**Background**
A builder of small assembly lines needs a cam-driven rotary index table. It turns a round tooling plate from station to station and holds it still while the stations work. The table bolts to an existing machine bed, at the bed's edge.

**Goals**
- Six stops of 60°, at 50 indexes a minute or more, with at least 0.2 s at rest when running without a pause.
- It can also wait at any stop until the line's control releases it.
- It indexes a plate and tooling of 8 kg m².
- Each stop lies within 45 arcseconds and has no play, from cold to 30 K warmer.
- Taken one at a time, the dial carries 10,500 N of thrust downward, 4,200 N sideways and 373 N m of tilting.
- A fixed passage at least 40 mm wide runs up through the middle for the user's lines.
- A fitter can turn the mechanism by hand, and can change the motor without draining oil.

**Constraints**
- 400 a year.
- Tooling plate: 88.9 mm pilot and six 5/16-18 screws on a 152.4 mm circle. Its seat is at most 170 mm above the bed.
- Bed: four 3/8 in bolts, 152.4 mm apart across and 266.7 mm front to back. The dial's axis is midway across and 88.9 mm behind the front pair. The bed ends 100 mm to the left of that axis; beyond it, 50 mm below the bed's surface is free.
- Overall at most 500 × 450 × 225 mm without cables, and 35 kg dry.
- Supply: 180 V DC, 2 A continuous and 3 A in short peaks; 24 V for signals.
- Indoor use. The line builder guards moving parts.
- The maker is a machine shop with a sand foundry. Its gear hobber cuts only cylindrical gears, and its grinder only round and flat faces.

The designer's answer:

**What the dial asks of the drive**

1. **Index for 270° of the camshaft and rest for 90°.** One camshaft turn makes one index. I use a modified sine law, whose peak of speed times acceleration is 5.46. At 58 turns a minute a move takes 0.77 s, and 8 kg m² needs 8 × 5.46 × 1.047² / 0.77³ = 105 W, or 17 N m at the camshaft. A 180° move at only 50 a minute would need 42 N m for the load alone. A 330° move would be gentler, but rests for 0.09 s. The 90° dwell gives 0.26 s.

2. **Use a 250 W, 1,750 rpm motor through 30:1.** This gives 58 indexes a minute. The motor's 1.36 N m becomes 1.36 × 30 × 0.7 = 28.6 N m, rated at 28, against 17 for the load and about 2.5 for the cam's preload. A current limit at 1.5 times rated allows 42 N m.

**Locking without play**

3. **Put radial rollers astride a tapered rib.** A barrel cam with upright rollers is simpler to cut, but moving its centres slides the rollers along the rib and closes no play. With radial rollers 15° to each side of the centre line, the rib is a wedge: moving the dial 0.07 mm toward the cam presses each flank 0.07 × sin 15° = 0.018 mm into its roller. This calls for a globoidal cam, with its axis 107.95 mm behind the dial's. Twelve 19.05 mm rollers stand on a 157.1 mm circle, and two pass in each index.

4. **Keep that preload when warm.** Aluminium outgrows iron by about 107.95 × 30 × 10⁻⁵ = 0.032 mm between the centres, which takes 0.017 of a pair's 0.036 mm. I allow 0.007 for the output bearing and 0.008 for grading, run-out and setting. That leaves 0.004, but the rib's thickness may vary by ±0.005 along the dwell, so at worst there is play. Before release, that stretch must be held alike within 0.004, or the centres set at its thinnest point.

5. **Set the centres at assembly.** The retainer ring carries the output bearing. It swings about a dowel, and an eccentric pin opposite moves the dial's axis up to 0.2 mm either way. Setting the centres needs no cutting.

**Carrying the tooling plate**

6. **One four-point bearing, 165.1 × 190.5 × 12.7 mm.** It takes thrust, side load and tilting in one row and leaves the middle open. Its 55 balls carry 191 N each of 10,500 N thrust, and 373 N m adds at most 4 × 373 / (0.178 × 55) = 152 N on one ball. 4,200 N sideways puts about 5 × 4,200 / 55 = 382 N on one. Even doubled for a shallow contact angle, this is far below the 2.5 kN or so that such a ball stands at rest. The preload from the tight seats comes on top, and must be worked out before release. Thrust passes straight into the housing's top: over the tub wall, and at the back over the cam box's 19.5 mm roof.

7. **Dial and roller hub are one ductile iron piece.** No joint between them can slip. A fixed steel tube with a 44.45 mm bore passes through it and dams the oil.

**Fitting the drive beside the bed**

8. **A worm set at 44.45 mm centres.** One spur pair at 30:1, with 17 teeth of module 1.5, needs a 765 mm wheel. The worm also turns the motor alongside the table.

9. **The worm lies under its wheel.** Above it, the motor's flange would reach 57.15 + 44.45 + 52.5 = 154 mm, over the dial's face at 152.4 and into an overhanging plate. Below, it hangs 39.8 mm under the bed's surface, beyond the edge.

10. **The reducer is a separate unit.** Its hollow shaft slides onto the camshaft's 19 mm end, and an adapter centres it. Peak torque and the motor's overhang make about 52 N m, or 440 N at each of two ears 119 mm apart. The coupling sits in a dry bell, so the motor comes off without draining oil.

11. **A cycle cam presses a limit switch in mid-dwell.** The control then brakes the motor or lets it run. A smooth handwheel on the worm's rear end serves for setting.

**Making it at 400 a year**

- **Housing, reducer case and cover:** sand-cast A356, then machined. The housing parts at its middle plane with 1° of draft; a core forms the oil room. Tub walls are 6 mm.
- **Follower wheel:** cast round a core, turned, and ground in one holding. The roller seats are bored true to the bearing seat within a 0.011 mm zone.
- **Cam:** 31CrMoV9, milled on five axes and nitrided. The grinder can't follow its flanks, so a CBN lap of the roller's size finishes them to a 0.005 mm profile.
- **Camshaft, hollow shaft and centre tube:** turned, with their fits ground. Both shafts have milled key seats.
- **Retainer ring and cartridges:** turned 6061, with the bearing seat and joint face in one chucking.
- **Reducer adapter:** milled from bar, with both spigots turned on one mandrel.
- **Bearing clamp, eccentric, cycle cam, wheel spacer and worm cap:** turned; the cycle cam's lobe is milled.
- **Shims:** laser-cut and ground to the measured stack, from 0.6 to 1.4 mm, so long tolerance chains need no tight parts.
- **Cover, gasket and switch bracket:** laser-cut.
- **Bought:** motor, matched worm and wheel (our hobber cuts no throated teeth), cam followers, bearings, seals, coupling, switch, handwheel, oil fittings and fasteners.

**Order of assembly**

1. Press the centre tube into the housing from below.
2. Key the cam to its shaft and add nuts and bearings. Pass it through a 78 mm side bore; the cam is 76.2 mm.
3. Fit both cartridges, shimmed for 0.08 mm of bearing preload.
4. Build the wheel with bearing, clamp, retainer ring and graded rollers.
5. With the cam in dwell, lower the wheel astride the rib. Turn the eccentric until play is gone, then 0.07 mm further, and tighten the ring.
6. Add seals, access cover and oil fittings.
7. Build the reducer aside: wheel and cover first, then screw in the worm, then fit coupling, handwheel and motor.
8. Bolt on the adapter, slide the reducer on, and lock its shaft through the hole under the adapter.
9. Fit switch and cycle cam, fill with oil, run in, and measure every stop.

**Check against the brief**

| Target | Verdict |
|---|---|
| Six stops, 50 a minute, 0.2 s rest | Met: 58 a minute, 0.26 s |
| Wait at a stop | To be tested with the control's braking |
| 8 kg m² | Met by calculation: about 20 N m of 28 |
| 45 arcseconds | To be tested: tolerances add to about 38 |
| No play, cold to 30 K warmer | Open: the 0.004 mm left is less than the rib may vary (point 4); to be tested once mended |
| Dial loads | Ball loads met before preload, at most 0.8 of 2.5 kN; preload to be worked out, deflection under side load and tilting to be tested |
| 40 mm passage | Met: 44.45 mm |
| Hand turning, motor change | Met: handwheel on the worm, sealed-off dry bell |
| Plate and bed interfaces | Met; dial face 152.4 mm high, of 170 allowed |
| Room below the bed | Met: 39.8 mm of 50 |
| 500 × 450 × 225 mm | Met: 443 × 402 × 199 mm |
| 35 kg dry | To be weighed: about 31 kg |
| Supply | Met: 1.8 A, 2.7 A at the current limit |

**Weak spots**

- The lapped profile must be proved on the first cam.
- There is no overload clutch. Near the end of a move the cam's leverage grows, so the current limit doesn't fully protect it from a jam. This stays open: the jam load on rollers and rib must be worked out, and a torque limiter added if they can't bear it.
- The retainer ring has only 1.25 mm between its screw counterbores and the seal's bore.
- The two upper motor screws need a short-arm key.

design.py (build123d, millimetres) builds the pieces and their assembly, and ends with product, the parts list, where each made piece names the folder of its shop programs. Its other words: bodies: what moves as one, the first standing still; joins: how the copies of a body hold; joints: a tree, each at 0 in the pose drawn; stops: copies that meet at the end of a range; couples: gears, screws, belts and cables; followers: pushed along until they touch; cables: drawn only; order: each copy with the way it comes from, and how far; show: about six seconds of the product at work; stands: false if it is held, hung or bolted down; mounted: what a wall, door or bench holds; pushed: stays until it is moved on; yearly: how many are made in a year; spec: the ratings, loads, sizes and flows of such a product; drives: what moves each axis; tools: tool points with their payload; harnesses: wires and cables with their ends, holds and runs, cut to length; fills: oil, gas, sand, potting or vacuum in a vessel, not drawn; tolerances: datums, sizes and fits that matter, by piece. Part 1 of 4:

FILE: design.py
"""Cam-driven rotary index table: six stops, 270 degree index period, worm reducer and 180 V DC motor."""

import math

from build123d import *


# Axes: the dial turns about z, the camshaft about x, the worm and motor about y. Heights count from the soles of the feet
DIAL_Z = 152.4
CAM_Y, CAM_Z = 107.95, 57.15
WORM_CENTRES = 44.45
WORM_X, WORM_Z = -171.5, CAM_Z - WORM_CENTRES

# Threads: major diameter, pitch
M4, M5, M6, M8 = (4, 0.7), (5, 0.8), (6, 1), (8, 1.25)
M12_FINE, M16_FINE, M20_FINE, M25_FINE = (12, 1), (16, 1.5), (20, 1.5), (25, 1.5)
UNC_1_4, UNC_5_16 = (6.35, 1.27), (7.94, 1.411)
NPT_1_8, NPT_1_4, NPT_3_8 = (10.3, 0.941), (13.7, 1.411), (17.1, 1.411)  # without their taper of 1 in 16
PIPE_DRILLS = {NPT_1_8: 8.7, NPT_1_4: 11.1, NPT_3_8: 14.7}
CAP_HEADS = {4: (7, 3), 5: (8.5, 4), 6: (10, 5), 8: (13, 6)}  # ISO 4762: head, socket
CLEARANCE = {M4: 4.5, M5: 5.5, M6: 6.6, M8: 9}
DRAFT = 1
SLOPE = math.tan(math.radians(DRAFT))
CAST_R, COVE = 3, 2  # a casting's inside corners: the usual radius, and the least
MOUTH, EDGE, LEAD_IN = 0.3, 0.5, 1  # chamfers: on holes, on edges, and where a seal or a fit goes in
CENTRE_HOLE, UNDERCUT = 4.25, (1.5, 0.25)  # on ground shafts: a centre's mouth; width and depth of the wheel's run-out
SLIP, PILOT_SLIP = 0.03, 0.01  # come off a plain spigot, and off one that lines up bearings
TIGHT, FRONT_TIGHT = 0.012, 0.006  # go onto a bearing's journal, and onto the worm's small front one
CUP_TIGHT, OUTPUT_TIGHT = 0.06, 0.08  # come off the seats of the cups and the output bearing, which stay tight in aluminium 30 K warmer
SEAL_TIGHT = 0.35  # goes onto the dial seal's rubber rim, ISO 6194-1; the small seals are drawn as pressed in
SHIM = 1  # the nominal thickness: each shim is ground to what its stack measures, from 0.6 to 1.4
NIP = 0.03  # by which the shimmed retainer ring and clamp each press a ring of the output bearing
CAM_PRELOAD = 0.08  # of the tapered pair when cold; a housing 30 K warmer leaves 0.035
DOWEL_5_16 = 7.94
M6_DEPTH, SET_SCREW_L, WASHER_T, PLUG_L, SMALL_PLUG_L = 12.5, 6, 1.6, 10, 7
M4_WASHER, M6_WASHER = (4.3, 9, 0.8), (6.4, 12, WASHER_T)  # ISO 7089
M4_LOCK_WASHER, M6_LOCK_WASHER = (4.1, 7.6, 0.9), (6.1, 11.8, 1.6)  # DIN 127, pressed flat
M4_SERRATED, SERRATIONS = (4.3, 8, 0.9), 11  # DIN 6798 A, as tightened

# Parallel keys, DIN 6885: width, height, length, depth in the shaft, depth in the hub
CAM_KEY = (8, 7, 56, 4, 3.3)
INPUT_KEY = (6, 6, 40, 3.5, 2.8)
WHEEL_KEY = (10, 8, 28, 5, 3.3)
MOTOR_KEY = (5, 5, 20, 3, 2.3)
WORM_KEY = (4, 4, 10, 2.5, 1.8)
KEY_CHAMFER, KEYWAY_R = 0.4, 0.5  # hardened pieces have round corners in their keyways

# Bearings and lip seals: bore, outside, width
DIAL_SEAL = (165.1, 190.5, 12.7)
TUBE_SEAL = (50.8, 63.5, 6.35)
OUTPUT_BEARING = (165.1, 190.5, 12.7)  # four-point contact
CAM_BEARING, CONE_W, CUP_W = (20, 47, 15.25), 14, 12  # 30204
WHEEL_BEARING = (30, 55, 13)  # 6006
WHEEL_SHIM = (45, 54.9, 0.5)  # DIN 988; one behind each bearing, picked to centre the wheel and set the end play
WORM_BEARING, FRONT_BEARING = (17, 40, 12), (12, 28, 8)  # 7203 behind the worm and 7001 before it
MOTOR_BEARING = (15, 35, 11)  # 6202
OUTPUT_BALLS, WHEEL_BALLS, WORM_BALLS, FRONT_BALLS, MOTOR_BALLS = (6.35, 55), (7.14, 11), (6.75, 10), (4.76, 10), (5.95, 8)  # diameter, count
CUP_ANGLE, CUP_APEX = 14, 89  # the tapered bearing's cones all meet in one point of its axis
TAPERED_ROLLERS, TAPERED_SPAN, TAPERED_ANGLE = 15, (78.5, 87), 2  # count, both ends' distance from that point, half angle
RACE_PLAY, CAGE_T, BEARING_SHIELD_T = 0.02, 1, 0.5
CAM_SEAL, WHEEL_SEAL, WORM_SEAL, INPUT_SEAL = (20, 35, 7), (30, 42, 7), (17, 30, 7), (12, 28, 7)
DIAL_SEAL_SINK, TUBE_SEAL_SINK, WHEEL_SEAL_SINK = 0.3, 0.5, 2
CASE_SEAL_SINK, CAM_SEAL_SINK = 6, 5  # the adapter's spigots go in before these seals
SEAL_CASE_T, SEAL_CASE_BORE, GARTER_D, GARTER_AT = 0.1, 0.42, 0.18, (0.28, 0.7)  # in parts of a seal's height and width
SEAL_LIP = [(0.36, 0.06), (0.04, 0.06), (0.04, 0.13), (0.16, 0.3), (0.12, 0.5), (0, 0.68), (0, 0.76), (0.12, 0.88), (0.36, 0.88), (0.36, 0.82), (0.28, 0.8), (0.28, 0.3),
            (0.6, 0.2), (0.6, 0.1)]  # likewise: dust lip, oil lip, the spring's seat and the heel
SHOULDER = 3  # behind an outer ring or a seal
CORD, GROOVE_W, GROOVE_DEPTH = 2, 2.8, 1.6  # O-rings on the spigots, squeezed by a fifth

# Housing
TUB_R, TUB_ROOM_R, TUB_FILLET = 93.5, 87.5, 3.5
UNDER_Z, FLOOR_Z = 6.5, 14.5
TUB_MOUTH = (178, 9)  # diameter and depth, clear of the bearing clamp
FLANGE_R, FLANGE_LOW_Z, FLANGE_Z = 127, 101, 117.5
FLANGE_CIRCLE, FLANGE_ANGLES = 238.1, (-145, -90, -35, 60, 120)
FOOT_X, FOOT_IN_X, FOOT_Z, FOOT_CORNER = 87.5, 38, 16.5, 10
FOOT_FRONT_Y, FOOT_END_Y = -101.5, -42
REAR_FOOT_Y, REAR_FOOT_Z, REAR_FOOT_CORNER = (156, 189), 20.5, 8
BOLT_X, BOLT_YS, BOLT_HOLE = 76.2, (-88.9, 177.8), 10.3
FOOT_DOWEL_X = 48
BOX_X, BOX_BACK_Y, BOX_Z, BOX_CORNER, WAIST_R = 67, 165, 112.5, 4, 20
BOX_ROOM_X, BOX_ROOM_Y, BOX_ROOM_Z, BOX_ROOM_CORNER = 56, 155, 98, 24
PANEL_W, PANEL_Y, PANEL_Z = 80, 162, 42  # the recess in the cam box's back
NAME_PAD, NAME_PAD_Y = (56, 18), 147
BOSS_X, BOSS_R, BOSS_BORE, BOSS_EAR_R, BOSS_THREAD_DEPTH = 82, 46, 78, 7.5, 17.5
TUBE_BOSS_R, TUBE_BOSS_Z, TUBE_SEAT, TUBE_COLLAR = 40, 36, 52, (55.5, 3)
SIGHT_Y, SIGHT_Z, SIGHT_BOSS_R, SIGHT_THREAD_L, SIGHT_WINDOW_R, SIGHT_WINDOW_Z = -96.5, 56, 12, 7, 5.5, 8.5
SIGHT_HEX_Z, SIGHT_HEX, SIGHT_RIM = 6, (20, 6.5), (8.5, 8)
SIGHT_BLEND, SIGHT_ROUND, HOUSING_SEAM = 2, 0.9, 0.3
PLUG_Y, PLUG_BOSS_R, PLUGS = 168, 11, ((-18, 88), (18, 25))  # fill and drain: x, z
SIDE_BOSS_ANGLE, SIDE_BOSS_OUT = 20, 96.5  # spare level bosses for wall mounting
HATCH_Y, HATCH, COVER, COVER_T = 110, (104, 58), (132, 86), 4
GASKET_T, GASKET_GAP = 1, 0.8  # as cut, and as squeezed
COVER_HOLE, COVER_SINK, COVER_THREAD_DEPTH, COVER_BOSS = CLEARANCE[M5], 11.2, 9.5, (5.5, 7.5)
COVER_SCREWS = [(x, y) for x in (-58, 0, 58) for y in (-36, 36)]

# Retainer ring, follower wheel and centre tube
RING_R, RING_H = 110, 33.3
RING_LAND_R = 91.5
RING_CIRCLE, RING_SCREWS, RING_GRIP, RING_HOLE, RING_COUNTERBORE = 204, 6, 14, 7, 11
RING_DOWEL, RING_DOWEL_IN, RING_DOWEL_RELIEF = (6, 24), 10, 7  # the pin is m6 in reamed holes, drawn at its nominal size
ECCENTRIC_SEAT, ECCENTRIC_PLAY, ECCENTRIC_THROW, DRIVER_SLOT = 8, 0.01, 0.4, (1.5, 2)  # it swings the ring about the dowel to the working centres, 0.2 either way at the axis
DRIFT_HOLE = 4  # under dowel and eccentric: each can be driven out, but can't drop through
DIAL_R, DIAL_CIRCLE, DIAL_THREAD_DEPTH = DIAL_SEAL[0] / 2, 152.4, 13
LOCATOR_R, LOCATOR_DEPTH, HOLE_ANGLE = 63.5, 9.7, 30
PILOT_R, PILOT_Z, PILOT_CIRCLE, PILOT_DOWEL_ANGLE = 44.45, DIAL_Z + 6.35, 76.2, -15
TUBE_BORE, TUBE_TIGHT = 44.45, 0.09
TUBE_GROOVE = 8
COLLAR_R, COLLAR_H = 86, 4.5
HUB_R, HUB_LOW_Z, HUB_ROOM_R, HUB_BORE_R = 72, CAM_Z - 16, 46, 27.5
HUB_WAIST_R, HUB_WAIST_Z, HUB_ROOF_Z = 54, 84, 133  # the cored room above the followers
CLAMP_T, CLAMP_BORE_R, CLAMP_CIRCLE, CLAMP_SCREWS, CLAMP_THREAD_DEPTH = 7, HUB_R + 0.25, 155, 6, 10.5
CLAMP_Z, COLLAR_Z = FLANGE_Z + NIP, FLANGE_Z + OUTPUT_BEARING[2]
CLAMP_SEAT_Z = CLAMP_Z + SHIM

# Cam and followers
STOPS, PERIOD, FOLLOWERS = 6, 270, 12
INDEX, HALF_DWELL, STRADDLE = 360 / STOPS, (360 - PERIOD) / 2, 180 / FOLLOWERS
PITCH_R, ROLLER_D, ROLLER_W = 78.55, 19.05, 12.7
STUD_D, STUD_TIGHT, STUD_L, STUD_COLLAR = 11.1, 0.025, 22.2, 0.9
STUD_HEAD, ROLLER_FLOAT, ROLLER_CHAMFER, NEEDLE_D, NEEDLES = (16.4, 1.45), 0.05, 0.4, 2, 16
SEAT_R, SEAT_D = PITCH_R - ROLLER_W / 2 - STUD_COLLAR, 18
LOCK_R, LOCK_BALL, LOCK_GROOVE = 59, 4.5, 1.2
LOCK_DROP = STUD_D / 2 - LOCK_GROOVE + LOCK_BALL / 2
CAM_D, CAM_L, CAM_BORE, CAM_SEAT_D = 76.2, 82.55, 25.4, 25.39
CAM_THROAT_R = HUB_R + 1  # the cam's waist follows the hub, so that a roller stays on the rib as it swings out
CAM_BEVEL = 4  # takes the thin tips off the ribs where they run out
FLANK_PRELOAD = 0.018  # at the working centres each flank stands so far into its roller, all round the cam: about 1.1 kN; a housing 30 K warmer leaves half of it in dwell
FLANK_PROFILE, FLANK_RA, SEAT_POSITION = 0.005, 0.2, 0.011  # the flanks' tolerance zone and roughness, and the zone of each follower's seat
CROSSOVER, CROSSOVER_RELIEF = 2, 0.08  # within this swing of the middle a roller changes flanks; both fall away, so that it never rubs on two
ENTRY_SWING, ENTRY_SPAN, ENTRY_RELIEF = 2 * STRADDLE + CROSSOVER, 6, 0.4  # once the next roller bears in full, the rib falls away toward its end
IDLE_SWING, IDLE_SPAN, IDLE_RELIEF, IDLE_FLARE = 3, 11, 0.3, 0.3  # the idle outer flank is opened, so that the wheel can be lowered onto the rib
TRACK_TOP_R, TRACK_FOOT_R, TRACK_CORNER = 66, PITCH_R + ROLLER_W / 2 + 0.4, 4
TRACK_TURNS, TRACK_STEP = (-175, 260), 2.5  # camshaft angles at a track's ends, and from one of its sections to the next

# Camshaft and cartridges
SHAFT_END_X, SHAFT_END_D, SHAFT_END_BORE, INPUT_KEY_X = 170, 19.01, 19.03, 146  # a 3/4 inch end with a metric key
CONE_X, THREAD_RELIEF = 60, (37.5, 40.5, 22.7)  # the relief's ends and diameter
CONE_WASHER = (20.1, 28, 2)  # DIN 988 S; it gives the cone the shoulder that the thread lacks
SHOULDER_X = CONE_X - CONE_WASHER[2]
LOCKNUT, LOCKNUT_FACE_R, LOCKNUT_SLOT = (38, 7), 16, 2  # KM5
TAB_WASHER_T, TAB_W, TABS, TABS_R, OUTER_TAB = 1.25, 5, 13, 17.5, (5, 4)  # MB5
TAB_SEAT, TAB_SEAT_X = (TAB_W, 3, 23, 2.2, 0), 50  # sized like a key
CARTRIDGE_X, CARTRIDGE_SPIGOT, CARTRIDGE_GROOVE = 92, 21, -10
CARTRIDGE_T, CUP_Z = CARTRIDGE_X - BOSS_X - SHIM, CONE_X + CAM_BEARING[2] - CAM_PRELOAD / 2 - BOSS_X - SHIM
CARTRIDGE_CIRCLE, ADAPTER_CIRCLE = 93, 60

# Reducer: x as in the product; y and z from the wheel's axis
CASE_RIGHT_X, CASE_LEFT_X, CASE_R, CASE_ROOM_R = -118, -209.5, 49, 38
WHEEL_ROOM_R, WHEEL_ROOM_FROM = 40, -14  # the room widens round the wheel, beyond the cover's threads
EAR_T, SIDE_COVER_T, SIDE_COVER_R, ADAPTER_T = 10.5, 11, 50.5, 16
EAR_HOLE, EAR_R, EAR_CORNER = (59.5, 13), 8, (50.5, 33.5)
EAR_SPOT = (18, 1.5)  # spot face under the screw's head
CASE_BOSSES, CASE_BOSS_R, CASE_BOSS_L = [(s * y, z) for y, z in ((42.5, 26), (20, -39)) for s in (1, -1)], 7.5, 16.5
SIDE_SPIGOT_D, SIDE_SPIGOT_L, SIDE_GROOVE, SIDE_COVER_BORE, SIDE_COVER_SINK = 78, 8, 4, 9, 5.5
ADAPTER_HUB_D, ADAPTER_HOLE, ADAPTER_BORE, ADAPTER_SINK = 76, 26, 11, 10.5
ADAPTER_H, ADAPTER_SPIGOT_L, ADAPTER_ROOM = -CASE_RIGHT_X - CARTRIDGE_X, 4, (35, 16)  # the room is for the hollow shaft's collar
COLLAR_SCREW_AT, KEY_HOLE = 8, 10  # from the reducer's face; a key reaches the collar's screws from below
RIGHT_BEARING_X = -132
CASE_LEFT, CASE_BEARING, CASE_RIGHT = (x - WORM_X for x in (CASE_LEFT_X, RIGHT_BEARING_X, CASE_RIGHT_X))  # from the worm's axis
BARREL_R, BARREL_END, BELL_R, BELL_ROOM_R, BELL_END = 29, 57, 34.5, 27, -27
NECK_R, NECK_FLAT, NECK_Y, CASE_SEAM = 37, 35, (-53, -44), 0.6
MOTOR_FACE, INPUT_FLANGE_R, INPUT_FLANGE_T = -93, 51, 10
WORM_FRONT_SEAT, WORM_REAR_SEAT = -30, 47  # outer faces of the bearings
STRIPPER, STRIPPER_HOLE = (-21.5, -18.5), 16  # this wall holds the front bearing back when the worm is pressed out to the rear
CIRCLIP_T, CIRCLIP_GROOVE = 1.2, (29.4, 1.3)  # DIN 472 for a bore of 28
BELL_FLOOR, BELL_SPOT_D, BELL_DRAIN = -41, 36, 6  # a key reaches the coupling's screw through the drain
INPUT_SEAL_AT, CAP_T, CAP_CIRCLE, CAP_GROOVE = -39, 7, 49, -4.5
CAP_THREAD_DEPTH, SIDE_THREAD_DEPTH, CASE_PORT = 10.5, 12, (9, 19)  # a port is tapped and drilled so deep
CASE_PLUG_R, CASE_FILL, CASE_LEVEL = 8, (-4, 50, 16), (19, 52, -8)
CASE_DRAIN = -WORM_CENTRES - BARREL_R - 4

# The bought worm gear set
MODULE, TEETH, PRESSURE_ANGLE, BACKLASH = 2.25, 30, 20, 0.1
LEAD_ANGLE, CROWNING = 6.15, 0.5
WORM_FLANK = math.tan(math.radians(PRESSURE_ANGLE)) / math.cos(math.radians(LEAD_ANGLE))
WHEEL_PITCH_R = TEETH * MODULE / math.cos(math.radians(LEAD_ANGLE)) / 2
WORM_PITCH_R = WORM_CENTRES - WHEEL_PITCH_R
WORM_TIP_R, WORM_ROOT_R = WORM_PITCH_R + MODULE, WORM_PITCH_R - 1.2 * MODULE
WORM_LEAD = 2 * math.pi * WHEEL_PITCH_R / TEETH
WORM_L, WORM_BEVEL, WORM_NECK_R, WORM_SHOULDER_R, WORM_FLARE = 34, 3, 7.75, 11, (28, 32.5)
WORM_STUB_D, WORM_RAMPS = 10.99, (1, 3.5)  # the ramps lead the seals' lips onto the journals
WORM_FRONT_END, WORM_INPUT_L, WORM_REAR_END, WORM_TAIL_D, WORM_FLAT, WORM_FLAT_L = -52, 12, 94, 12, 1, 8
WHEEL_D, WHEEL_W, WHEEL_HUB_D, WHEEL_HUB_L = 73, 18, 52, 30
WHEEL_BORE, WHEEL_SEAT_D, SPACER_D = 36, 36.04, 42
SHAFT_COLLAR = (29, 14)  # diameter and length of the hollow shaft beyond the case
HANDWHEEL_D, HANDWHEEL_L, HANDWHEEL_AT, HANDWHEEL_HUB_R, HANDWHEEL_SCREW = 56, 35, 70, 12, 6

# Jaw coupling, size 14
COUPLING_D, COUPLING_HUB_L, COUPLING_GAP, CLAW_ROOT_R, WORM_HUB_BORE = 30, 11, 13, 7.5, 11
SPIDER_T, SPIDER_HOLE, SPIDER_TEETH = 10, 10, 4
WORM_HUB_AT = WORM_FRONT_END + WORM_INPUT_L - COUPLING_HUB_L / 2  # the hubs' middles, from the wheel's axis
MOTOR_HUB_AT = WORM_HUB_AT - COUPLING_HUB_L - COUPLING_GAP

# Motor: lengths from its flange face rearward. IEC 71 B14 face
IEC_FLANGE_D, IEC_SPIGOT_D, IEC_SPIGOT_H, IEC_CIRCLE, IEC_SHAFT_D, IEC_SHAFT_L = 105, 70, 2.5, 85, 14, 30
IEC_RECESS, IEC_THREAD_DEPTH = IEC_SPIGOT_H + 1, 14
MOTOR_Y = CAM_Y + MOTOR_FACE
MOTOR_W, MOTOR_BEVEL, MOTOR_WALL, MOTOR_L, FRONT_SHIELD_L, MOTOR_FLANGE_T = 102, 7.5, 3, 141.5, 27, 13
MOTOR_REAR = FRONT_SHIELD_L + MOTOR_L
DUCT_GAP, DUCT_RIBS, DUCT_RIB_R = 42, (57, 83), 2.5  # the extruded case is hollow at its corners
SHIELD_R, LUG_R, LUG_T, FRONT_LUG_T, TIE_R = 50.5, 61.5, 10, 6, 56
LUG_ROOT_R, LUG_W, LUG_RIB = 43.5, (25, 18), 2  # a lug's width at its root and tip
LUG_BLEND, DIE_CAST_R = 3, 0.8  # of a lug into the rim, and on the die castings' edges
SHIELD_STEPS = (SHIELD_R, 9), (48, 19.5), (45.5, 23.5)  # of the rear shield's rim: radius, height
SHIELD_H, CROWN_R, MOAT, MOAT_DEPTH, BUTTON_R, BUTTON_SINK = 26, 23, (15, 19.5), 3, 10.5, 0.4  # its dome, and the groove round its boss
SHIELD_ROOM_R, SHIELD_SPIGOT_L, SHIELD_HUB_T, FRONT_WEB, REAR_WEB = 44, 3, 4, (8, 19), (20, 5)  # a web's face and its hub's end
YOKE_D, YOKE_BORE, MAGNET_BORE, MAGNET_ARC, ARMATURE_D = 94, 80, 62, 135, 60.5
STACK_AT, STACK_L, COMMUTATOR_D, BRUSH_AT = 45, 85, 30, 158
MOTOR_BEARINGS_AT, MOTOR_KEY_AT, ARMATURE_SHAFT_R = (7, 175), 17, 9
SLOTS, SLOT_R, SLOT_W, SLOT_MOUTH = 16, (17, 27), (3, 6.6), 2  # at a slot's floor and top
BARS, COMMUTATOR_AT, COMMUTATOR_L, END_TURN, END_TURN_R = 32, 148, 19, 15, (14, 28)
BRUSH = (6, 18, 10)
BRUSH_SPRING_D, BRUSH_SPRING_WIRE, BRUSH_SPRING_TURNS, BRUSH_SPRING_L = 4.8, 0.4, 12, 11  # as fitted; it is 24 long when free
WAVE_WASHER, WAVE_T, WAVE_H, WAVES = (29, 34.5), 0.35, 1.5, 3  # as fitted; it is 3 high when free
PIGTAIL_R, PIGTAIL_SLOT = 29, (14, 4)  # a brush's lead leaves by a slot that lets it wear
CARD_Z, CARD_T, THERMOSTAT, THERMOSTAT_AT = 4, 3, (9, 5), (-28, 0)  # on the brush holder
MOTOR_RPM = 1750
RISER_H = IEC_FLANGE_D / 2 - WORM_Z

# Terminal box: x rearward, y up, z out from the motor's side
TBOX_AT, TBOX, TBOX_BEVEL, TBOX_H, TBOX_WALL = 130, (83, 86), (11, 14.5), 36, 3
TBOX_DROP, TBOX_FOOT_IN, TBOX_FOOT_Z, TBOX_LIP, LID_RIM = 2, 3.5, (4, 7.5), (1, 3), 7
TBOX_SCREWS, TBOX_EAR_R, TBOX_EAR_T = (79, 81), 4.5, 7.5
BASE_GASKET_T, BASE_GASKET_GAP = 0.6, 0.5  # as cut, and as squeezed
LID_GASKET_T, LID_T, LID_H = 1, 4.5, 13.5  # the lid's gasket is drawn as squeezed
ENTRY_X, GLAND_AT, GLAND_BOSS_R, SPARE_AT, SPARE_BOSS_R = 45.5, (11, 22), 13.5, (-19.5, 21), 11
GLAND_HEX, GLAND_BORE, GLAND_TURN = (23, 5), 13, -10
GLAND_NUT_AT, GLAND_NUT_L, GLAND_NUT_HEX, GLAND_NUT_CORNERS, GLAND_DOME = 9, 19, (23.2, 14.5), 25.5, 4.5
GLAND_NECK_L, GLAND_SEAL_AT, GLAND_SEAL = 17, 14, (11, 16, 11)
TBOX_ROW, TBOX_FIXING_L, TBOX_PAD_D, MOTOR_THREAD_DEPTH = 17.5, 10, 9, 7.5  # screws stand to both sides of the motor's middle, where its wall is thick
TBOX_FIXINGS = [(-27, TBOX_DROP - TBOX_ROW), (26, TBOX_DROP + TBOX_ROW)]
EARTH_AT, EARTH_WINDOW, EARTH_SCREW_L = (26, TBOX_DROP - TBOX_ROW), (22, 12), 8
GLAND_THREAD_L, LEAD_HOLE_X, LEAD_HOLE_D = 7, 24, 14
BLOCK, BLOCK_X, BLOCK_WAYS, BLOCK_PITCH, BLOCK_ENTRY_Z = (20, 34, 17), -9, 4, 8, 8
TERMINAL, TERMINAL_BORE, TERMINAL_RISE, TERMINAL_SCREW, TERMINAL_SCREW_PITCH = (14, 5, 7), 3.2, 1, (3, 6), 8
TERMINAL_SCREW_Z = BLOCK_ENTRY_Z + TERMINAL_SCREW[1] - 0.6  # its tip presses a ferrule

# Cycle cam and limit switch
BRACKET_Y, BRACKET_X, BRACKET_H, BRACKET_T = 163, (48, 169), 45, 5
BRACKET_SCREW_X, BRACKET_SCREW_PITCH, BRACKET_THREAD_DEPTH = 60, 30, 12.5
BRACKET_SEAT, BRACKET_SEAT_CORNER = (BRACKET_X[0] - 2, BRACKET_Y, CAM_Z - BRACKET_H / 2 - 2), 6  # its lower inner corner
SWITCH_X, CYCLE_R, CYCLE_LIFT, CYCLE_LOBE, CYCLE_W, CYCLE_HUB = 114, 21, 3, 30, 8, (17, 12)
SWITCH_BODY, SWITCH_BUSH_L, SWITCH_NUT_T, SWITCH_PITCH = (18, 40, 45), 14, 4, 30
SOCKET_AT, SOCKET_L, CORD_END = 35, 12, (262, 5)
SOCKET_BORE, SOCKET_CIRCLE, SOCKET_PIN = 8.2, 5, (1, 7)  # M12 to IEC 61076-2-101
PLUNGER_R, SWITCH_ROLLER_R, SWITCH_STROKE, SWITCH_OVERTRAVEL = 4, 5.5, 2.5, 1.5

UP = (Align.CENTER, Align.CENTER, Align.MIN)
DOWN = (Align.CENTER, Align.CENTER, Align.MAX)
LEAN = Rot(0, DRAFT, 0)  # of a level face of the housing, away from the parting


# Sketches and tools that several pieces use

def polar(radius, angle):
    return radius * math.cos(math.radians(angle)), radius * math.sin(math.radians(angle))


def outline(points):
    """A flat face through the points, facing up."""
    face = Face(Wire.make_polygon(points))
    return face if face.normal_at().Z > 0 else Face(Wire.make_polygon(points[::-1]))


def half_section(*points):
    """The section (radius, z) of a piece that is round about z."""
    return Plane.XZ * outline(points)


def drilled(d, depth):
    """A hole with a chamfered mouth and a drill point, from z = 0 down."""
    return Solid.revolve(half_section((0, 0), (d / 2 + MOUTH, 0), (d / 2, -MOUTH), (d / 2, -depth), (0, -depth - 0.3 * d)), 360, Axis.Z)


def tap_drill(thread):
    return PIPE_DRILLS.get(thread, round(thread[0] - thread[1], 1))


def tapped(thread, depth, drill_depth=None):
    """A thread from z = 0 down, drilled two pitches deeper or to the depth given."""
    d, pitch = thread
    core, floor = tap_drill(thread) / 2, -(drill_depth or depth + 2 * pitch)
    return Solid.revolve(half_section((0, 0), (d / 2 + MOUTH, 0), (d / 2, -MOUTH), (d / 2, -depth), (core, -depth), (core, floor), (0, floor - 0.6 * core)), 360, Axis.Z)


def bored(d, depth, lead_in=LEAD_IN):
    """A flat-bottomed seat with its lead-in, from z = 0 down."""
    return Solid.revolve(half_section((0, 0), (d / 2 + lead_in, 0), (d / 2, -lead_in), (d / 2, -depth), (0, -depth)), 360, Axis.Z)


def ring_groove(bore, z):
    """The section of an O-ring's groove about z, in the spigot for that bore."""
    return Plane.XZ * Pos(bore / 2, z) * outline([(side * GROOVE_DEPTH, end * GROOVE_W / 2) for side, end in ((-1, -1), (1, -1), (1, 1), (-1, 1))])


def centre_hole(z, side):
    """The corners of a 60 degree centre in a shaft's end, from its mouth to the axis."""
    return [(CENTRE_HOLE / 2, z), (0, z - side * CENTRE_HOLE * math.sqrt(3) / 2)]


def undercut(radius, z, side):
    """The corners of a grinding run-out, from the shoulder at z onto its journal."""
    width, depth = UNDERCUT
    return [(radius - depth, z), (radius - depth, z + side * width), (radius, z + side * width)]


def cast_boss(radius, height=5):
    """A low boss with a rounded rim and a flared foot, from its face at z = 0 down."""
    with BuildPart() as boss:
        with BuildSketch(Plane.XZ):
            add(outline([(0, 0), (radius, 0), (radius + 0.6, -2), (radius + 1.5 * height - 2.4, -height), (0, -height)]))
            fillet(vertices().filter_by_position(Axis.X, radius - 1, radius + 1), 1.2)
        revolve()
    return boss.part


def keyseat(key, shaft_d, z, corner=0.0):
    """A round-ended seat on the +x side of a shaft along z."""
    width, height, length, depth, _ = key
    with BuildPart() as seat:
        with BuildSketch(Plane((shaft_d / 2 - depth, 0, z), (0, 0, 1), (1, 0, 0))):
            SlotOverall(length, width)
        extrude(amount=height)
        if corner:
            fillet(seat.edges().group_by(Axis.X)[0], corner)
    return seat.part


def keyed_bore(key, bore, corner=0.0):
    with BuildSketch() as section:
        Circle(bore / 2)
        Rectangle(bore / 2 + key[4], key[0], align=(Align.MIN, Align.CENTER))
        if corner:
            fillet(vertices().group_by(Axis.X)[-1], corner)
    return section.sketch


def bevelled(length, width, bevel_x, bevel_y):
    x, y = length / 2, width / 2
    half = [(x, bevel_y - y), (x, y - bevel_y), (x - bevel_x, y), (bevel_x - x, y)]
    return outline(half + [(-u, -v) for u, v in half])


def cartridge_outline():
    with BuildSketch() as flange:
        Circle(BOSS_R)
        with PolarLocations(CARTRIDGE_CIRCLE / 2, 4, 45):
            Circle(BOSS_EAR_R)
        fillet([v for v in flange.vertices() if abs(math.hypot(v.X, v.Y) - BOSS_R) < 0.01 and abs(v.Y) > 1], 5.5)
    return flange.sketch


def ears_outline():
    """The two mounting ears of the reducer, with the bar between them."""
    with BuildSketch() as ears:
        with BuildLine():
            lobe = CenterArc(EAR_HOLE, EAR_R, -55, 95)
            Polyline(lobe @ 1, EAR_CORNER, (0, EAR_CORNER[1]), (0, -10), (42, -10), lobe @ 0)
        make_face()
        fillet(ears.vertices().sort_by_distance((*EAR_CORNER, 0))[0], 3)
        mirror(about=Plane.YZ)
    return ears.sketch


# Indexer

def housing_plan():
    """Half of the tub and the cam box, from above."""
    with BuildSketch() as plan:
        Circle(TUB_R)
        add(outline([(0, 0), (BOX_X, 0), (BOX_X, BOX_BACK_Y - BOX_X * SLOPE), (0, BOX_BACK_Y)]))
        split(bisect_by=Plane.YZ)
        fillet(vertices().sort_by_distance((BOX_X, BOX_X, 0))[0], WAIST_R)
        fillet(vertices().sort_by_distance((BOX_X, BOX_BACK_Y, 0))[0], BOX_CORNER)
    return plan.sketch


def front_foot_outline():
    lean = FOOT_X * SLOPE
    with BuildSketch() as foot:
        add(outline([(0, FOOT_END_Y + lean), (0, FOOT_FRONT_Y), (FOOT_X, FOOT_FRONT_Y + lean), (FOOT_X, FOOT_END_Y)]))
        fillet(vertices().sort_by_distance((FOOT_X, FOOT_FRONT_Y, 0))[0], FOOT_CORNER)
        fillet(vertices().sort_by_distance((FOOT_X, FOOT_END_Y, 0))[0], FOOT_CORNER / 2)
    return foot.sketch


def rear_foot_outline():
    (front, back), lean = REAR_FOOT_Y, (FOOT_X - FOOT_IN_X) * SLOPE
    with BuildSketch() as foot:
        add(outline([(FOOT_IN_X, front), (FOOT_X, front + lean), (FOOT_X, back - lean), (FOOT_IN_X, back)]))
        fillet(foot.vertices(), REAR_FOOT_CORNER)
    return foot.sketch


def off_parting(edges):
    """Those edges of the housing's half that lie neither in the parting nor in the machined top and soles."""
    return [edge for edge in edges if edge.center().X > 0.1 and 0.1 < edge.center().Z < FLANGE_Z - 0.1]


def cast_foot(sole, height):
    with BuildPart() as foot:
        extrude(sole, height + 1)
        split(bisect_by=Plane(Pos(0, 0, height) * LEAN), keep=Keep.BOTTOM)
        fillet(off_parting(faces().sort_by(Axis.Z)[-1].edges()), 1)
    return foot.part


def flanged_half():
    with BuildPart() as flange:
        with BuildSketch(Plane.XY.offset(FLANGE_Z)):
            Circle(FLANGE_R)
            Rectangle(2 * RING_R, FLANGE_R + 1, align=(Align.CENTER, Align.MAX), mode=Mode.INTERSECT)
            fillet(vertices().filter_by_position(Axis.Y, -TUB_R, -1), 12)
            Circle(RING_R)
            split(bisect_by=Plane.YZ)
        extrude(amount=FLANGE_LOW_Z - FLANGE_Z - 1)
        split(bisect_by=Plane(Pos(0, 0, FLANGE_LOW_Z) * LEAN.inverse()))
        fillet(off_parting(faces().sort_by(Axis.Z)[0].edges()), 1.5)
    with BuildPart() as half:
        extrude(housing_plan(), FLANGE_Z)
        add(flange.part)
        fillet(off_parting(half.edges(Select.NEW)), TUB_FILLET)
    return half.part


def housing_body():
    """The casting's outside. It parts at x = 0 and has draft to both sides; a core forms its back."""
    with BuildPart() as over_roof:
        Box(2 * BOX_X, 2 * BOX_BACK_Y, DIAL_Z, align=Align.MIN)
        Cylinder(FLANGE_R, DIAL_Z, align=UP, mode=Mode.SUBTRACT)
        split(bisect_by=Plane(Pos(0, 0, BOX_Z) * LEAN))
        fillet(edges().filter_by(GeomType.ELLIPSE), CAST_R)
    with BuildPart() as body:
        extrude(housing_plan(), FLANGE_Z)
        extrude(on_camshaft(BOSS_X) * cartridge_outline(), BOX_ROOM_X - BOSS_X, taper=-DRAFT)
        fillet(body.edges(Select.NEW), CAST_R)
        add(cast_foot(rear_foot_outline(), REAR_FOOT_Z))
        fillet(off_parting(body.edges(Select.NEW)), CAST_R)
        add(cast_foot(front_foot_outline(), FOOT_Z))
        fillet(off_parting(body.edges(Select.NEW)), TUB_FILLET)
        add(flanged_half())
        # The cam box's roof and the pad for the nameplate
        add(over_roof.part, mode=Mode.SUBTRACT)
        fillet(body.edges().sort_by_distance((BOX_X, NAME_PAD_Y, BOX_Z))[0], COVE)
        with BuildSketch(Plane(Pos(0, NAME_PAD_Y, BOX_Z) * LEAN).offset(-1)):
            RectangleRounded(*NAME_PAD, 4)
        extrude(amount=2, taper=45)
        split(bisect_by=Plane.YZ)
        # Only the soles reach below the underside
        with BuildSketch():
            Rectangle(2 * FLANGE_R, 4 * FLANGE_R)
            add([front_foot_outline(), rear_foot_outline()], mode=Mode.SUBTRACT)
            Rectangle(2 * FOOT_IN_X, 2 * FLANGE_R)
        extrude(amount=UNDER_Z, mode=Mode.SUBTRACT)
        with Locations(Plane((*polar(SIDE_BOSS_OUT, SIDE_BOSS_ANGLE), CAM_Z), z_dir=polar(1, SIDE_BOSS_ANGLE))):
            add(cast_boss(PLUG_BOSS_R))
        mirror(about=Plane.YZ)
        with Locations(SIGHT_PLACE):
            Cone(SIGHT_BOSS_R + 1, SIGHT_BOSS_R, -SIGHT_Y - TUB_ROOM_R, align=DOWN)
        fillet(body.edges(Select.NEW), SIGHT_BLEND)
        fillet(body.faces().sort_by_distance(SIGHT_PLACE.position)[0].edges(), SIGHT_ROUND)
        # The parting's seam down the front
        for y, low, high in ((-TUB_R, FOOT_Z, FLANGE_LOW_Z), (-FLANGE_R, FLANGE_LOW_Z + COVE, FLANGE_Z - LEAD_IN), (FOOT_FRONT_Y, UNDER_Z + LEAD_IN, FOOT_Z - COVE)):
            with BuildSketch(Plane.XY.offset(low)):
                add(outline([(0, y - HOUSING_SEAM), (3 * HOUSING_SEAM, y + HOUSING_SEAM), (-3 * HOUSING_SEAM, y + HOUSING_SEAM)]))
            extrude(amount=high - low)
        # The back's recess and the plugs' bosses
        with BuildSketch(Plane((0, PANEL_Y, PANEL_Z), (-1, 0, 0), (0, 1, 0))):
            RectangleRounded(PANEL_W, BOX_Z, 6, align=(Align.CENTER, Align.MIN))
        extrude(amount=BOX_BACK_Y - PANEL_Y + 1, taper=-30, mode=Mode.SUBTRACT)
        fillet(body.edges().sort_by_distance((PANEL_W / 2, PANEL_Y, CAM_Z))[0], COVE)
        with Locations(*plug_places()):
            add(cast_boss(PLUG_BOSS_R, PLUG_Y - PANEL_Y + 0.5))
    return body.part


def housing_room():
    """The cored oil room."""
    with BuildPart() as cam_room:
        with BuildSketch(Plane.XY.offset(FLOOR_Z)):
            with Locations((0, HATCH_Y)):
                RectangleRounded(2 * BOX_ROOM_X, 2 * (BOX_ROOM_Y - HATCH_Y), BOX_ROOM_CORNER)
        extrude(amount=BOX_ROOM_Z - FLOOR_Z)
        fillet(cam_room.edges().filter_by(Plane.XY), TUB_FILLET)
    with BuildPart() as room:
        with BuildSketch(Plane.XZ):
            add(outline([(0, TUBE_BOSS_Z), (TUBE_BOSS_R, TUBE_BOSS_Z), (TUBE_BOSS_R + 2, FLOOR_Z), (TUB_ROOM_R, FLOOR_Z), (TUB_ROOM_R, FLANGE_Z), (0, FLANGE_Z)]))
            fillet([v for v in vertices() if v.X > 0 and v.Y < FLANGE_Z], TUB_FILLET)
        revolve()
        add(cam_room.part)
        # The cover's corner screws end in the walls, and its middle ones in bosses
        with Locations(*[(x, HATCH_Y + y, FLOOR_Z + COVER_BOSS[1]) for x, y in COVER_SCREWS if x == 0]):
            add(cast_boss(*COVER_BOSS), mode=Mode.SUBTRACT)
        extrude(Pos(0, HATCH_Y, UNDER_Z) * hatch_outline(), FLOOR_Z + 2)
    return room.part


def hatch_outline():
    with BuildSketch() as hatch:
        RectangleRounded(*HATCH, 10)
    return hatch.sketch


def bracket_seat():
    with BuildSketch(Plane(BRACKET_SEAT, (1, 0, 0), (0, -1, 0))) as seat:
        RectangleRounded(BOX_X, BOX_Z, BRACKET_SEAT_CORNER, align=Align.MIN)
    return seat.sketch


def make_housing():
    flange_t = FLANGE_Z - FLANGE_LOW_Z
    with BuildPart() as housing:
        add(housing_body())
        add(housing_room(), mode=Mode.SUBTRACT)
        # Seats of the cartridges and the centre tube
        with Locations(*both_ends(BOSS_X)):
            add(bored(BOSS_BORE, BOSS_X - 1), mode=Mode.SUBTRACT)
            with PolarLocations(CARTRIDGE_CIRCLE / 2, 4, 45):
                add(tapped(M6, BOSS_THREAD_DEPTH), mode=Mode.SUBTRACT)
        with Locations(Location((0, 0, UNDER_Z), (180, 0, 0))):
            add([bored(TUBE_COLLAR[0] + EDGE, TUBE_COLLAR[1], LEAD_IN + EDGE), Pos(0, 0, -TUBE_COLLAR[1]) * bored(TUBE_SEAT, TUBE_BOSS_Z, EDGE)], mode=Mode.SUBTRACT)
        # The top face: its threads go through the flange, and are blind over the cam box
        with Locations((0, 0, FLANGE_Z)):
            add(bored(*TUB_MOUTH, EDGE), mode=Mode.SUBTRACT)
            for place, seat in zip(ring_pin_places(0), (ECCENTRIC_SEAT, RING_DOWEL[0])):
                add([place * drilled(seat, RING_DOWEL_IN), place * drilled(DRIFT_HOLE, flange_t)], mode=Mode.SUBTRACT)
            add([Pos(at) * tapped(size, depth or flange_t) for size, depth, at in flange_threads()], mode=Mode.SUBTRACT)
        with Locations(*bolt_places()):
            add(bored(BOLT_HOLE, REAR_FOOT_Z, LEAD_IN + BOLT_X * SLOPE), mode=Mode.SUBTRACT)
        with Locations(*foot_dowel_places()):
            add(drilled(DOWEL_5_16, REAR_FOOT_Z), mode=Mode.SUBTRACT)
        with Locations(Location((0, HATCH_Y, UNDER_Z), (180, 0, 0))), Locations(*COVER_SCREWS):
            add(tapped(M5, COVER_THREAD_DEPTH), mode=Mode.SUBTRACT)
        # Oil ports
        with Locations(SIGHT_PLACE):
            add(tapped(NPT_3_8, -SIGHT_Y - TUB_ROOM_R + 1), mode=Mode.SUBTRACT)
        with Locations(*plug_places()):
            add(tapped(NPT_1_4, PLUG_Y - BOX_ROOM_Y + 1), mode=Mode.SUBTRACT)
        # Milled seat of the switch bracket
        extrude(bracket_seat(), -10, mode=Mode.SUBTRACT)
        with Locations(*bracket_screw_places(BRACKET_Y)):
            add(tapped(M6, BRACKET_THREAD_DEPTH), mode=Mode.SUBTRACT)
    return housing.part


def make_access_cover():
    with BuildPart() as cover:
        with BuildSketch():
            RectangleRounded(*COVER, 7)
        extrude(amount=COVER_T)
        with Locations((0, 0, COVER_T)), Locations(*COVER_SCREWS):
            CounterSinkHole(COVER_HOLE / 2, COVER_SINK / 2, counter_sink_angle=90)
    return cover.part


def make_cover_gasket():
    with BuildPart() as gasket:
        with BuildSketch():
            RectangleRounded(*COVER, 7)
            add(hatch_outline(), mode=Mode.SUBTRACT)
            with Locations(*COVER_SCREWS):
                Circle(COVER_HOLE / 2, mode=Mode.SUBTRACT)
        extrude(amount=GASKET_T)
    return gasket.part


def make_centre_tube():
    """The fixed oil dam. It is pressed into the housing from below."""
    bore, track, seat, (collar_d, collar_h) = TUBE_BORE / 2, TUBE_SEAL[0] / 2, (TUBE_SEAT + TUBE_TIGHT) / 2, TUBE_COLLAR
    seat_end, length = TUBE_BOSS_Z - UNDER_Z, PILOT_Z - UNDER_Z
    with BuildPart() as tube:
        revolve(half_section((bore, 0), (collar_d / 2 - EDGE, 0), (collar_d / 2, EDGE), (collar_d / 2, collar_h), (seat, collar_h), (seat, seat_end), (track, seat_end + 3),
                             (track, length - LEAD_IN), (track - EDGE, length), (bore, length)))
        chamfer(tube.edges().filter_by(GeomType.CIRCLE).group_by(SortBy.RADIUS)[0], EDGE)
        revolve(ring_groove(TUBE_SEAT, TUBE_GROOVE), mode=Mode.SUBTRACT)
    return tube.part


def make_retainer_ring():
    seat, bore, land = (OUTPUT_BEARING[1] - OUTPUT_TIGHT) / 2, DIAL_SEAL[1] / 2, RING_LAND_R
    bearing_top, seal_floor = OUTPUT_BEARING[2] + SHIM - NIP, RING_H - DIAL_SEAL[2] - DIAL_SEAL_SINK
    eccentric, dowel = ring_pin_places(0)
    with BuildPart() as ring:
        revolve(half_section((seat, 0), (RING_R, 0), (RING_R, RING_H), (bore, RING_H), (bore, seal_floor), (land, seal_floor), (land, bearing_top), (seat, bearing_top)))
        chamfer(ring.edges().group_by(Axis.Z)[-1].sort_by(SortBy.LENGTH)[-1], 1.2)
        chamfer([ring.edges().group_by(Axis.Z)[-1].sort_by(SortBy.LENGTH)[0], *ring.edges().group_by(Axis.Z)[0]], EDGE)
        with Locations((0, 0, RING_H)), PolarLocations(RING_CIRCLE / 2, RING_SCREWS, HOLE_ANGLE):
            Hole(RING_HOLE / 2)
            add(bored(RING_COUNTERBORE, RING_H - RING_GRIP, MOUTH), mode=Mode.SUBTRACT)
        with Locations(*ring_pin_places(RING_H)):
            add(bored(RING_DOWEL_RELIEF, RING_H - RING_GRIP, MOUTH), mode=Mode.SUBTRACT)
        # The dowel's hole and the eccentric's slot
        with BuildSketch():
            with Locations(dowel):
                Circle(RING_DOWEL[0] / 2)
            with Locations(eccentric):
                SlotOverall(ECCENTRIC_SEAT, RING_DOWEL[0])
        extrude(amount=RING_GRIP + EDGE, mode=Mode.SUBTRACT)
    return ring.part


def make_eccentric():
    """Brings the wheel to the centres that the cam is cut for. Its foot turns in the housing, captive under the ring, and its crank lies in the ring's slot; z = 0 is the housing's top."""
    foot, crank, low = (ECCENTRIC_SEAT - ECCENTRIC_PLAY) / 2, (RING_DOWEL[0] - ECCENTRIC_PLAY) / 2, -RING_DOWEL_IN
    with BuildPart() as eccentric:
        revolve(half_section((0, low), (foot - EDGE, low), (foot, low + EDGE), (foot, -MOUTH), (0, -MOUTH)))
        with Locations((ECCENTRIC_THROW, 0, RING_GRIP)):
            Cylinder(crank, RING_GRIP + MOUTH, align=DOWN)
            chamfer(eccentric.edges().sort_by(Axis.Z)[-1], EDGE)
            Box(ECCENTRIC_SEAT, *DRIVER_SLOT, align=DOWN, mode=Mode.SUBTRACT)
    return eccentric.part


def hub_room():
    """The cored room in the follower wheel."""
    with BuildPart() as room:
        with BuildSketch(Plane.XZ):
            add(outline([(0, HUB_LOW_Z), (HUB_ROOM_R, HUB_LOW_Z), (HUB_ROOM_R, 2 * CAM_Z - HUB_LOW_Z), (HUB_WAIST_R, HUB_WAIST_Z), (HUB_WAIST_R, HUB_ROOF_Z), (0, HUB_ROOF_Z)]))
            fillet([v for v in vertices() if v.X > 0 and v.Y > CAM_Z], 12)
        revolve()
    return room.part

def make_follower_wheel():
    """The dial flange and the hub that carries the followers, in one piece."""
    journal, seal_r, seal_z = (OUTPUT_BEARING[0] + TIGHT) / 2, TUBE_SEAL[1] / 2, PILOT_Z - TUBE_SEAL[2] - TUBE_SEAL_SINK
    with BuildPart() as wheel:
        revolve(half_section(
            (HUB_BORE_R, HUB_LOW_Z), (HUB_R - 1, HUB_LOW_Z), (HUB_R, HUB_LOW_Z + 1), (HUB_R, CLAMP_SEAT_Z), (journal - EDGE, CLAMP_SEAT_Z), (journal, CLAMP_SEAT_Z + EDGE),
            (journal, COLLAR_Z), (COLLAR_R, COLLAR_Z), (COLLAR_R, COLLAR_Z + COLLAR_H), (DIAL_R, COLLAR_Z + COLLAR_H), (DIAL_R, DIAL_Z - 1.2), (DIAL_R - 1.2, DIAL_Z),
            (PILOT_R, DIAL_Z), (PILOT_R, PILOT_Z - EDGE), (PILOT_R - EDGE, PILOT_Z), (seal_r + EDGE, PILOT_Z), (seal_r, PILOT_Z - EDGE), (seal_r, seal_z),
            (HUB_BORE_R, seal_z)))
        add(hub_room(), mode=Mode.SUBTRACT)
        # The tooling dial's face: 5/16-18 UNC threads and 5/16 dowel holes
        with Locations((0, 0, DIAL_Z)):
            with PolarLocations(DIAL_CIRCLE / 2, STOPS, HOLE_ANGLE):
                add(tapped(UNC_5_16, DIAL_THREAD_DEPTH), mode=Mode.SUBTRACT)
        with Locations((0, 0, PILOT_Z)):
            with PolarLocations(PILOT_CIRCLE / 2, 4, HOLE_ANGLE):
                add(tapped(UNC_5_16, DIAL_THREAD_DEPTH), mode=Mode.SUBTRACT)
        add([place * bored(DOWEL_5_16, depth, MOUTH) for place, depth in dial_dowels()], mode=Mode.SUBTRACT)
        # Follower seats, their locks and the clamp's threads
        with Locations(*follower_places()):
            Cylinder(SEAT_D / 2, 2 * (HUB_R - SEAT_R), align=UP, mode=Mode.SUBTRACT)
            Cylinder(STUD_D / 2, SEAT_R - HUB_ROOM_R + 3, align=DOWN, mode=Mode.SUBTRACT)
        with Locations(*lock_places(HUB_LOW_Z)):
            Cylinder(M6[0] / 2, CAM_Z - HUB_LOW_Z, align=DOWN, mode=Mode.SUBTRACT)
        with Locations(*clamp_screw_places(CLAMP_SEAT_Z)):
            add(tapped(M5, CLAMP_THREAD_DEPTH), mode=Mode.SUBTRACT)
    return wheel.part


def make_bearing_clamp():
    with BuildPart() as clamp:
        Cylinder(COLLAR_R, CLAMP_T, align=UP)
        Hole(CLAMP_BORE_R)
        chamfer(clamp.edges().filter_by(GeomType.CIRCLE), EDGE)
        with PolarLocations(CLAMP_CIRCLE / 2, CLAMP_SCREWS):
            Hole(CLEARANCE[M5] / 2)
    return clamp.part


def make_clamp_shim():
    """Between wheel and clamp; it is ground so that the clamp nips the bearing's inner ring."""
    with BuildPart() as shim:
        with BuildSketch():
            Circle(DIAL_R - EDGE)
            Circle(CLAMP_BORE_R, mode=Mode.SUBTRACT)
            with PolarLocations(CLAMP_CIRCLE / 2, CLAMP_SCREWS):
                Circle(CLEARANCE[M5] / 2, mode=Mode.SUBTRACT)
        extrude(amount=SHIM)
    return shim.part


def make_ring_shim():
    """Under the retainer ring's land, ground likewise for the outer ring."""
    with BuildPart() as shim:
        Cylinder(OUTPUT_BEARING[1] / 2 - 0.25, SHIM, align=UP)
        Hole(RING_LAND_R)
    return shim.part


def modified_sine(time):
    """Travel and speed of the modified sine law, for a time from 0 to 1."""
    time, whole = min(max(time, 0), 1), 4 + math.pi
    if time > 1 / 2:
        travel, speed = modified_sine(1 - time)
        return 1 - travel, speed
    if time < 1 / 8:
        phase = 4 * math.pi * time
        return (math.pi * time - math.sin(phase) / 4) / whole, math.pi * (1 - math.cos(phase)) / whole
    phase = math.pi * (1 + 4 * time) / 3
    return (2 + math.pi * time - 9 / 4 * math.sin(phase)) / whole, math.pi * (1 - 3 * math.cos(phase)) / whole


def dial_motion(turn):
    """The dial's angle, and its degrees for one of the camshaft, at a camshaft angle counted from mid-dwell."""
    indexes, rest = divmod(turn, 360)
    travel, speed = modified_sine((rest - HALF_DWELL) / PERIOD)
    return INDEX * (indexes + travel), speed * INDEX / PERIOD


def flank_gap(swing):
    """How far a flank stands off its roller, whose swing counts positive to the side on which that flank works. Below zero it is preloaded."""
    crossing = modified_sine((CROSSOVER - swing) / (2 * CROSSOVER))[0] * CROSSOVER_RELIEF
    entering = modified_sine((swing - ENTRY_SWING) / ENTRY_SPAN)[0] * ENTRY_RELIEF
    return crossing + entering - FLANK_PRELOAD


def pressure_angle(turn, radius):
    """In radians, for the first roller at that distance from the dial's axis."""
    angle, rate = dial_motion(turn)
    return math.atan2(-rate * radius, CAM_Y - polar(radius, angle - STRADDLE)[0])


def flank_point(turn, radius, side, inset=0.0, flat=False):
    """The point of the cam that faces the first roller at that distance from the dial's axis: ahead of it (side 1) or behind it (-1)."""
    swing, on_roller = dial_motion(turn)[0] - STRADDLE, min(radius, TRACK_FOOT_R)
    along, ahead = Vector(polar(1, 90 + swing)), Vector(polar(1, 180 + swing))
    pressure = pressure_angle(turn, TRACK_FOOT_R if flat else on_roller)
    normal = (ahead * math.cos(pressure) + Vector(0, 0, math.sin(pressure))) * side
    idle = modified_sine((side * swing - IDLE_SWING) / IDLE_SPAN)[0] * (IDLE_RELIEF + IDLE_FLARE * (TRACK_FOOT_R - on_roller))
    return (along * radius - Vector(0, CAM_Y) + normal * (ROLLER_D / 2 + flank_gap(-side * swing) + idle - inset)).rotate(Axis.X, -turn)


def track_section(turn, flat):
    """The lines along which a roller touches the cam at one camshaft angle, closed by the track's floor."""
    radii = [TRACK_TOP_R + (TRACK_FOOT_R - TRACK_TOP_R) * k / 4 for k in range(5)]
    corner = [(TRACK_FOOT_R + down, TRACK_CORNER - out) for out, down in (polar(TRACK_CORNER, a) for a in (0, 45, 90))]
    flanks = [[flank_point(turn, r, side, flat=flat) for r in radii] for side in (1, -1)]
    corners = [[flank_point(turn, r, side, inset, flat) for r, inset in corner] for side in (1, -1)]
    return Wire([
        Edge.make_spline(flanks[0], parameters=list(range(5))), Edge.make_three_point_arc(*corners[0]), Edge.make_line(corners[0][-1], corners[1][-1]),
        Edge.make_three_point_arc(*corners[1][::-1]), Edge.make_spline(flanks[1][::-1], parameters=list(range(5))), Edge.make_line(flanks[1][0], flanks[0][0])])


def make_cam():
    """Right-hand globoidal cam along x, cut for the working centres with the preload in its rib. Each of its two tracks takes one roller through in an index."""
    first, last = TRACK_TURNS
    turns = [first + k * TRACK_STEP for k in range(round((last - first) / TRACK_STEP) + 1)]
    track = Solid.make_loft([track_section(turn, flat=turn in TRACK_TURNS) for turn in turns])
    with BuildPart() as cam:
        Cylinder(CAM_D / 2, CAM_L, rotation=(0, 90, 0))
        chamfer(cam.edges().filter_by(GeomType.CIRCLE), CAM_BEVEL)
        Torus(CAM_Y, CAM_THROAT_R, rotation=(0, 90, 0), mode=Mode.SUBTRACT)
        Cylinder(CAM_BORE / 2, CAM_L, rotation=(0, 90, 0), mode=Mode.SUBTRACT)
        chamfer(cam.edges().filter_by(GeomType.CIRCLE).group_by(SortBy.RADIUS)[0], LEAD_IN)
        add([track, track.rotate(Axis.Y, 180)], mode=Mode.SUBTRACT)
        extrude(Plane.YZ * keyed_bore(CAM_KEY, CAM_BORE, KEYWAY_R), CAM_L, both=True, mode=Mode.SUBTRACT)
    return cam.part


def make_camshaft():
    seat, thread, journal, end = CAM_SEAT_D / 2, M25_FINE[0] / 2, (CAM_BEARING[0] + TIGHT) / 2, SHAFT_END_D / 2
    (relief_from, relief_to, relief_d), step_z = THREAD_RELIEF, CARTRIDGE_X + 2
    with BuildPart() as shaft:
        revolve(half_section(
            (0, 0), (seat, 0), (seat, relief_from - LEAD_IN), (thread, relief_from), (relief_d / 2, relief_from), (relief_d / 2, relief_to), (thread, relief_to),
            (thread, SHOULDER_X - LEAD_IN), (thread - LEAD_IN, SHOULDER_X), *undercut(journal, SHOULDER_X, 1), (journal, step_z), (end, step_z + 1.5),
            (end, SHAFT_END_X - LEAD_IN), (end - LEAD_IN, SHAFT_END_X), *centre_hole(SHAFT_END_X, 1)))
        add(keyseat(INPUT_KEY, SHAFT_END_D, INPUT_KEY_X), mode=Mode.SUBTRACT)
        add(keyseat(TAB_SEAT, M25_FINE[0], TAB_SEAT_X), mode=Mode.SUBTRACT)
        mirror(about=Plane.XY)
        add(keyseat(CAM_KEY, CAM_BORE, 0), mode=Mode.SUBTRACT)
    return shaft.part


def make_cartridge():
    """Carries a tapered bearing's cup and a lip seal, whose bore also centres the reducer's adapter; z = 0 is the flange's seat."""
    cup, seal, seal_z = (CAM_BEARING[1] - CUP_TIGHT) / 2, CAM_SEAL[1] / 2, CARTRIDGE_T - CAM_SEAL_SINK - CAM_SEAL[2] - LEAD_IN
    with BuildPart() as cartridge:
        extrude(cartridge_outline(), CARTRIDGE_T)
        Cylinder((BOSS_BORE - PILOT_SLIP) / 2, CARTRIDGE_SPIGOT, align=DOWN)
        revolve(half_section((0, -CARTRIDGE_SPIGOT), (cup, -CARTRIDGE_SPIGOT), (cup, CUP_Z), (cup - SHOULDER, CUP_Z), (cup - SHOULDER, seal_z),
                             (seal, seal_z), (seal, CARTRIDGE_T), (0, CARTRIDGE_T)), mode=Mode.SUBTRACT)
        chamfer(cartridge.edges().group_by(Axis.Z)[0] + cartridge.faces().sort_by(Axis.Z)[-1].inner_wires().edges(), LEAD_IN)
        revolve(ring_groove(BOSS_BORE, CARTRIDGE_GROOVE), mode=Mode.SUBTRACT)
        with PolarLocations(CARTRIDGE_CIRCLE / 2, 4, 45):
            Hole(CLEARANCE[M6] / 2)
        with Locations((0, 0, CARTRIDGE_T)), PolarLocations(ADAPTER_CIRCLE / 2, 4, 45):
            add(tapped(M6, M6_DEPTH), mode=Mode.SUBTRACT)
    return cartridge.part
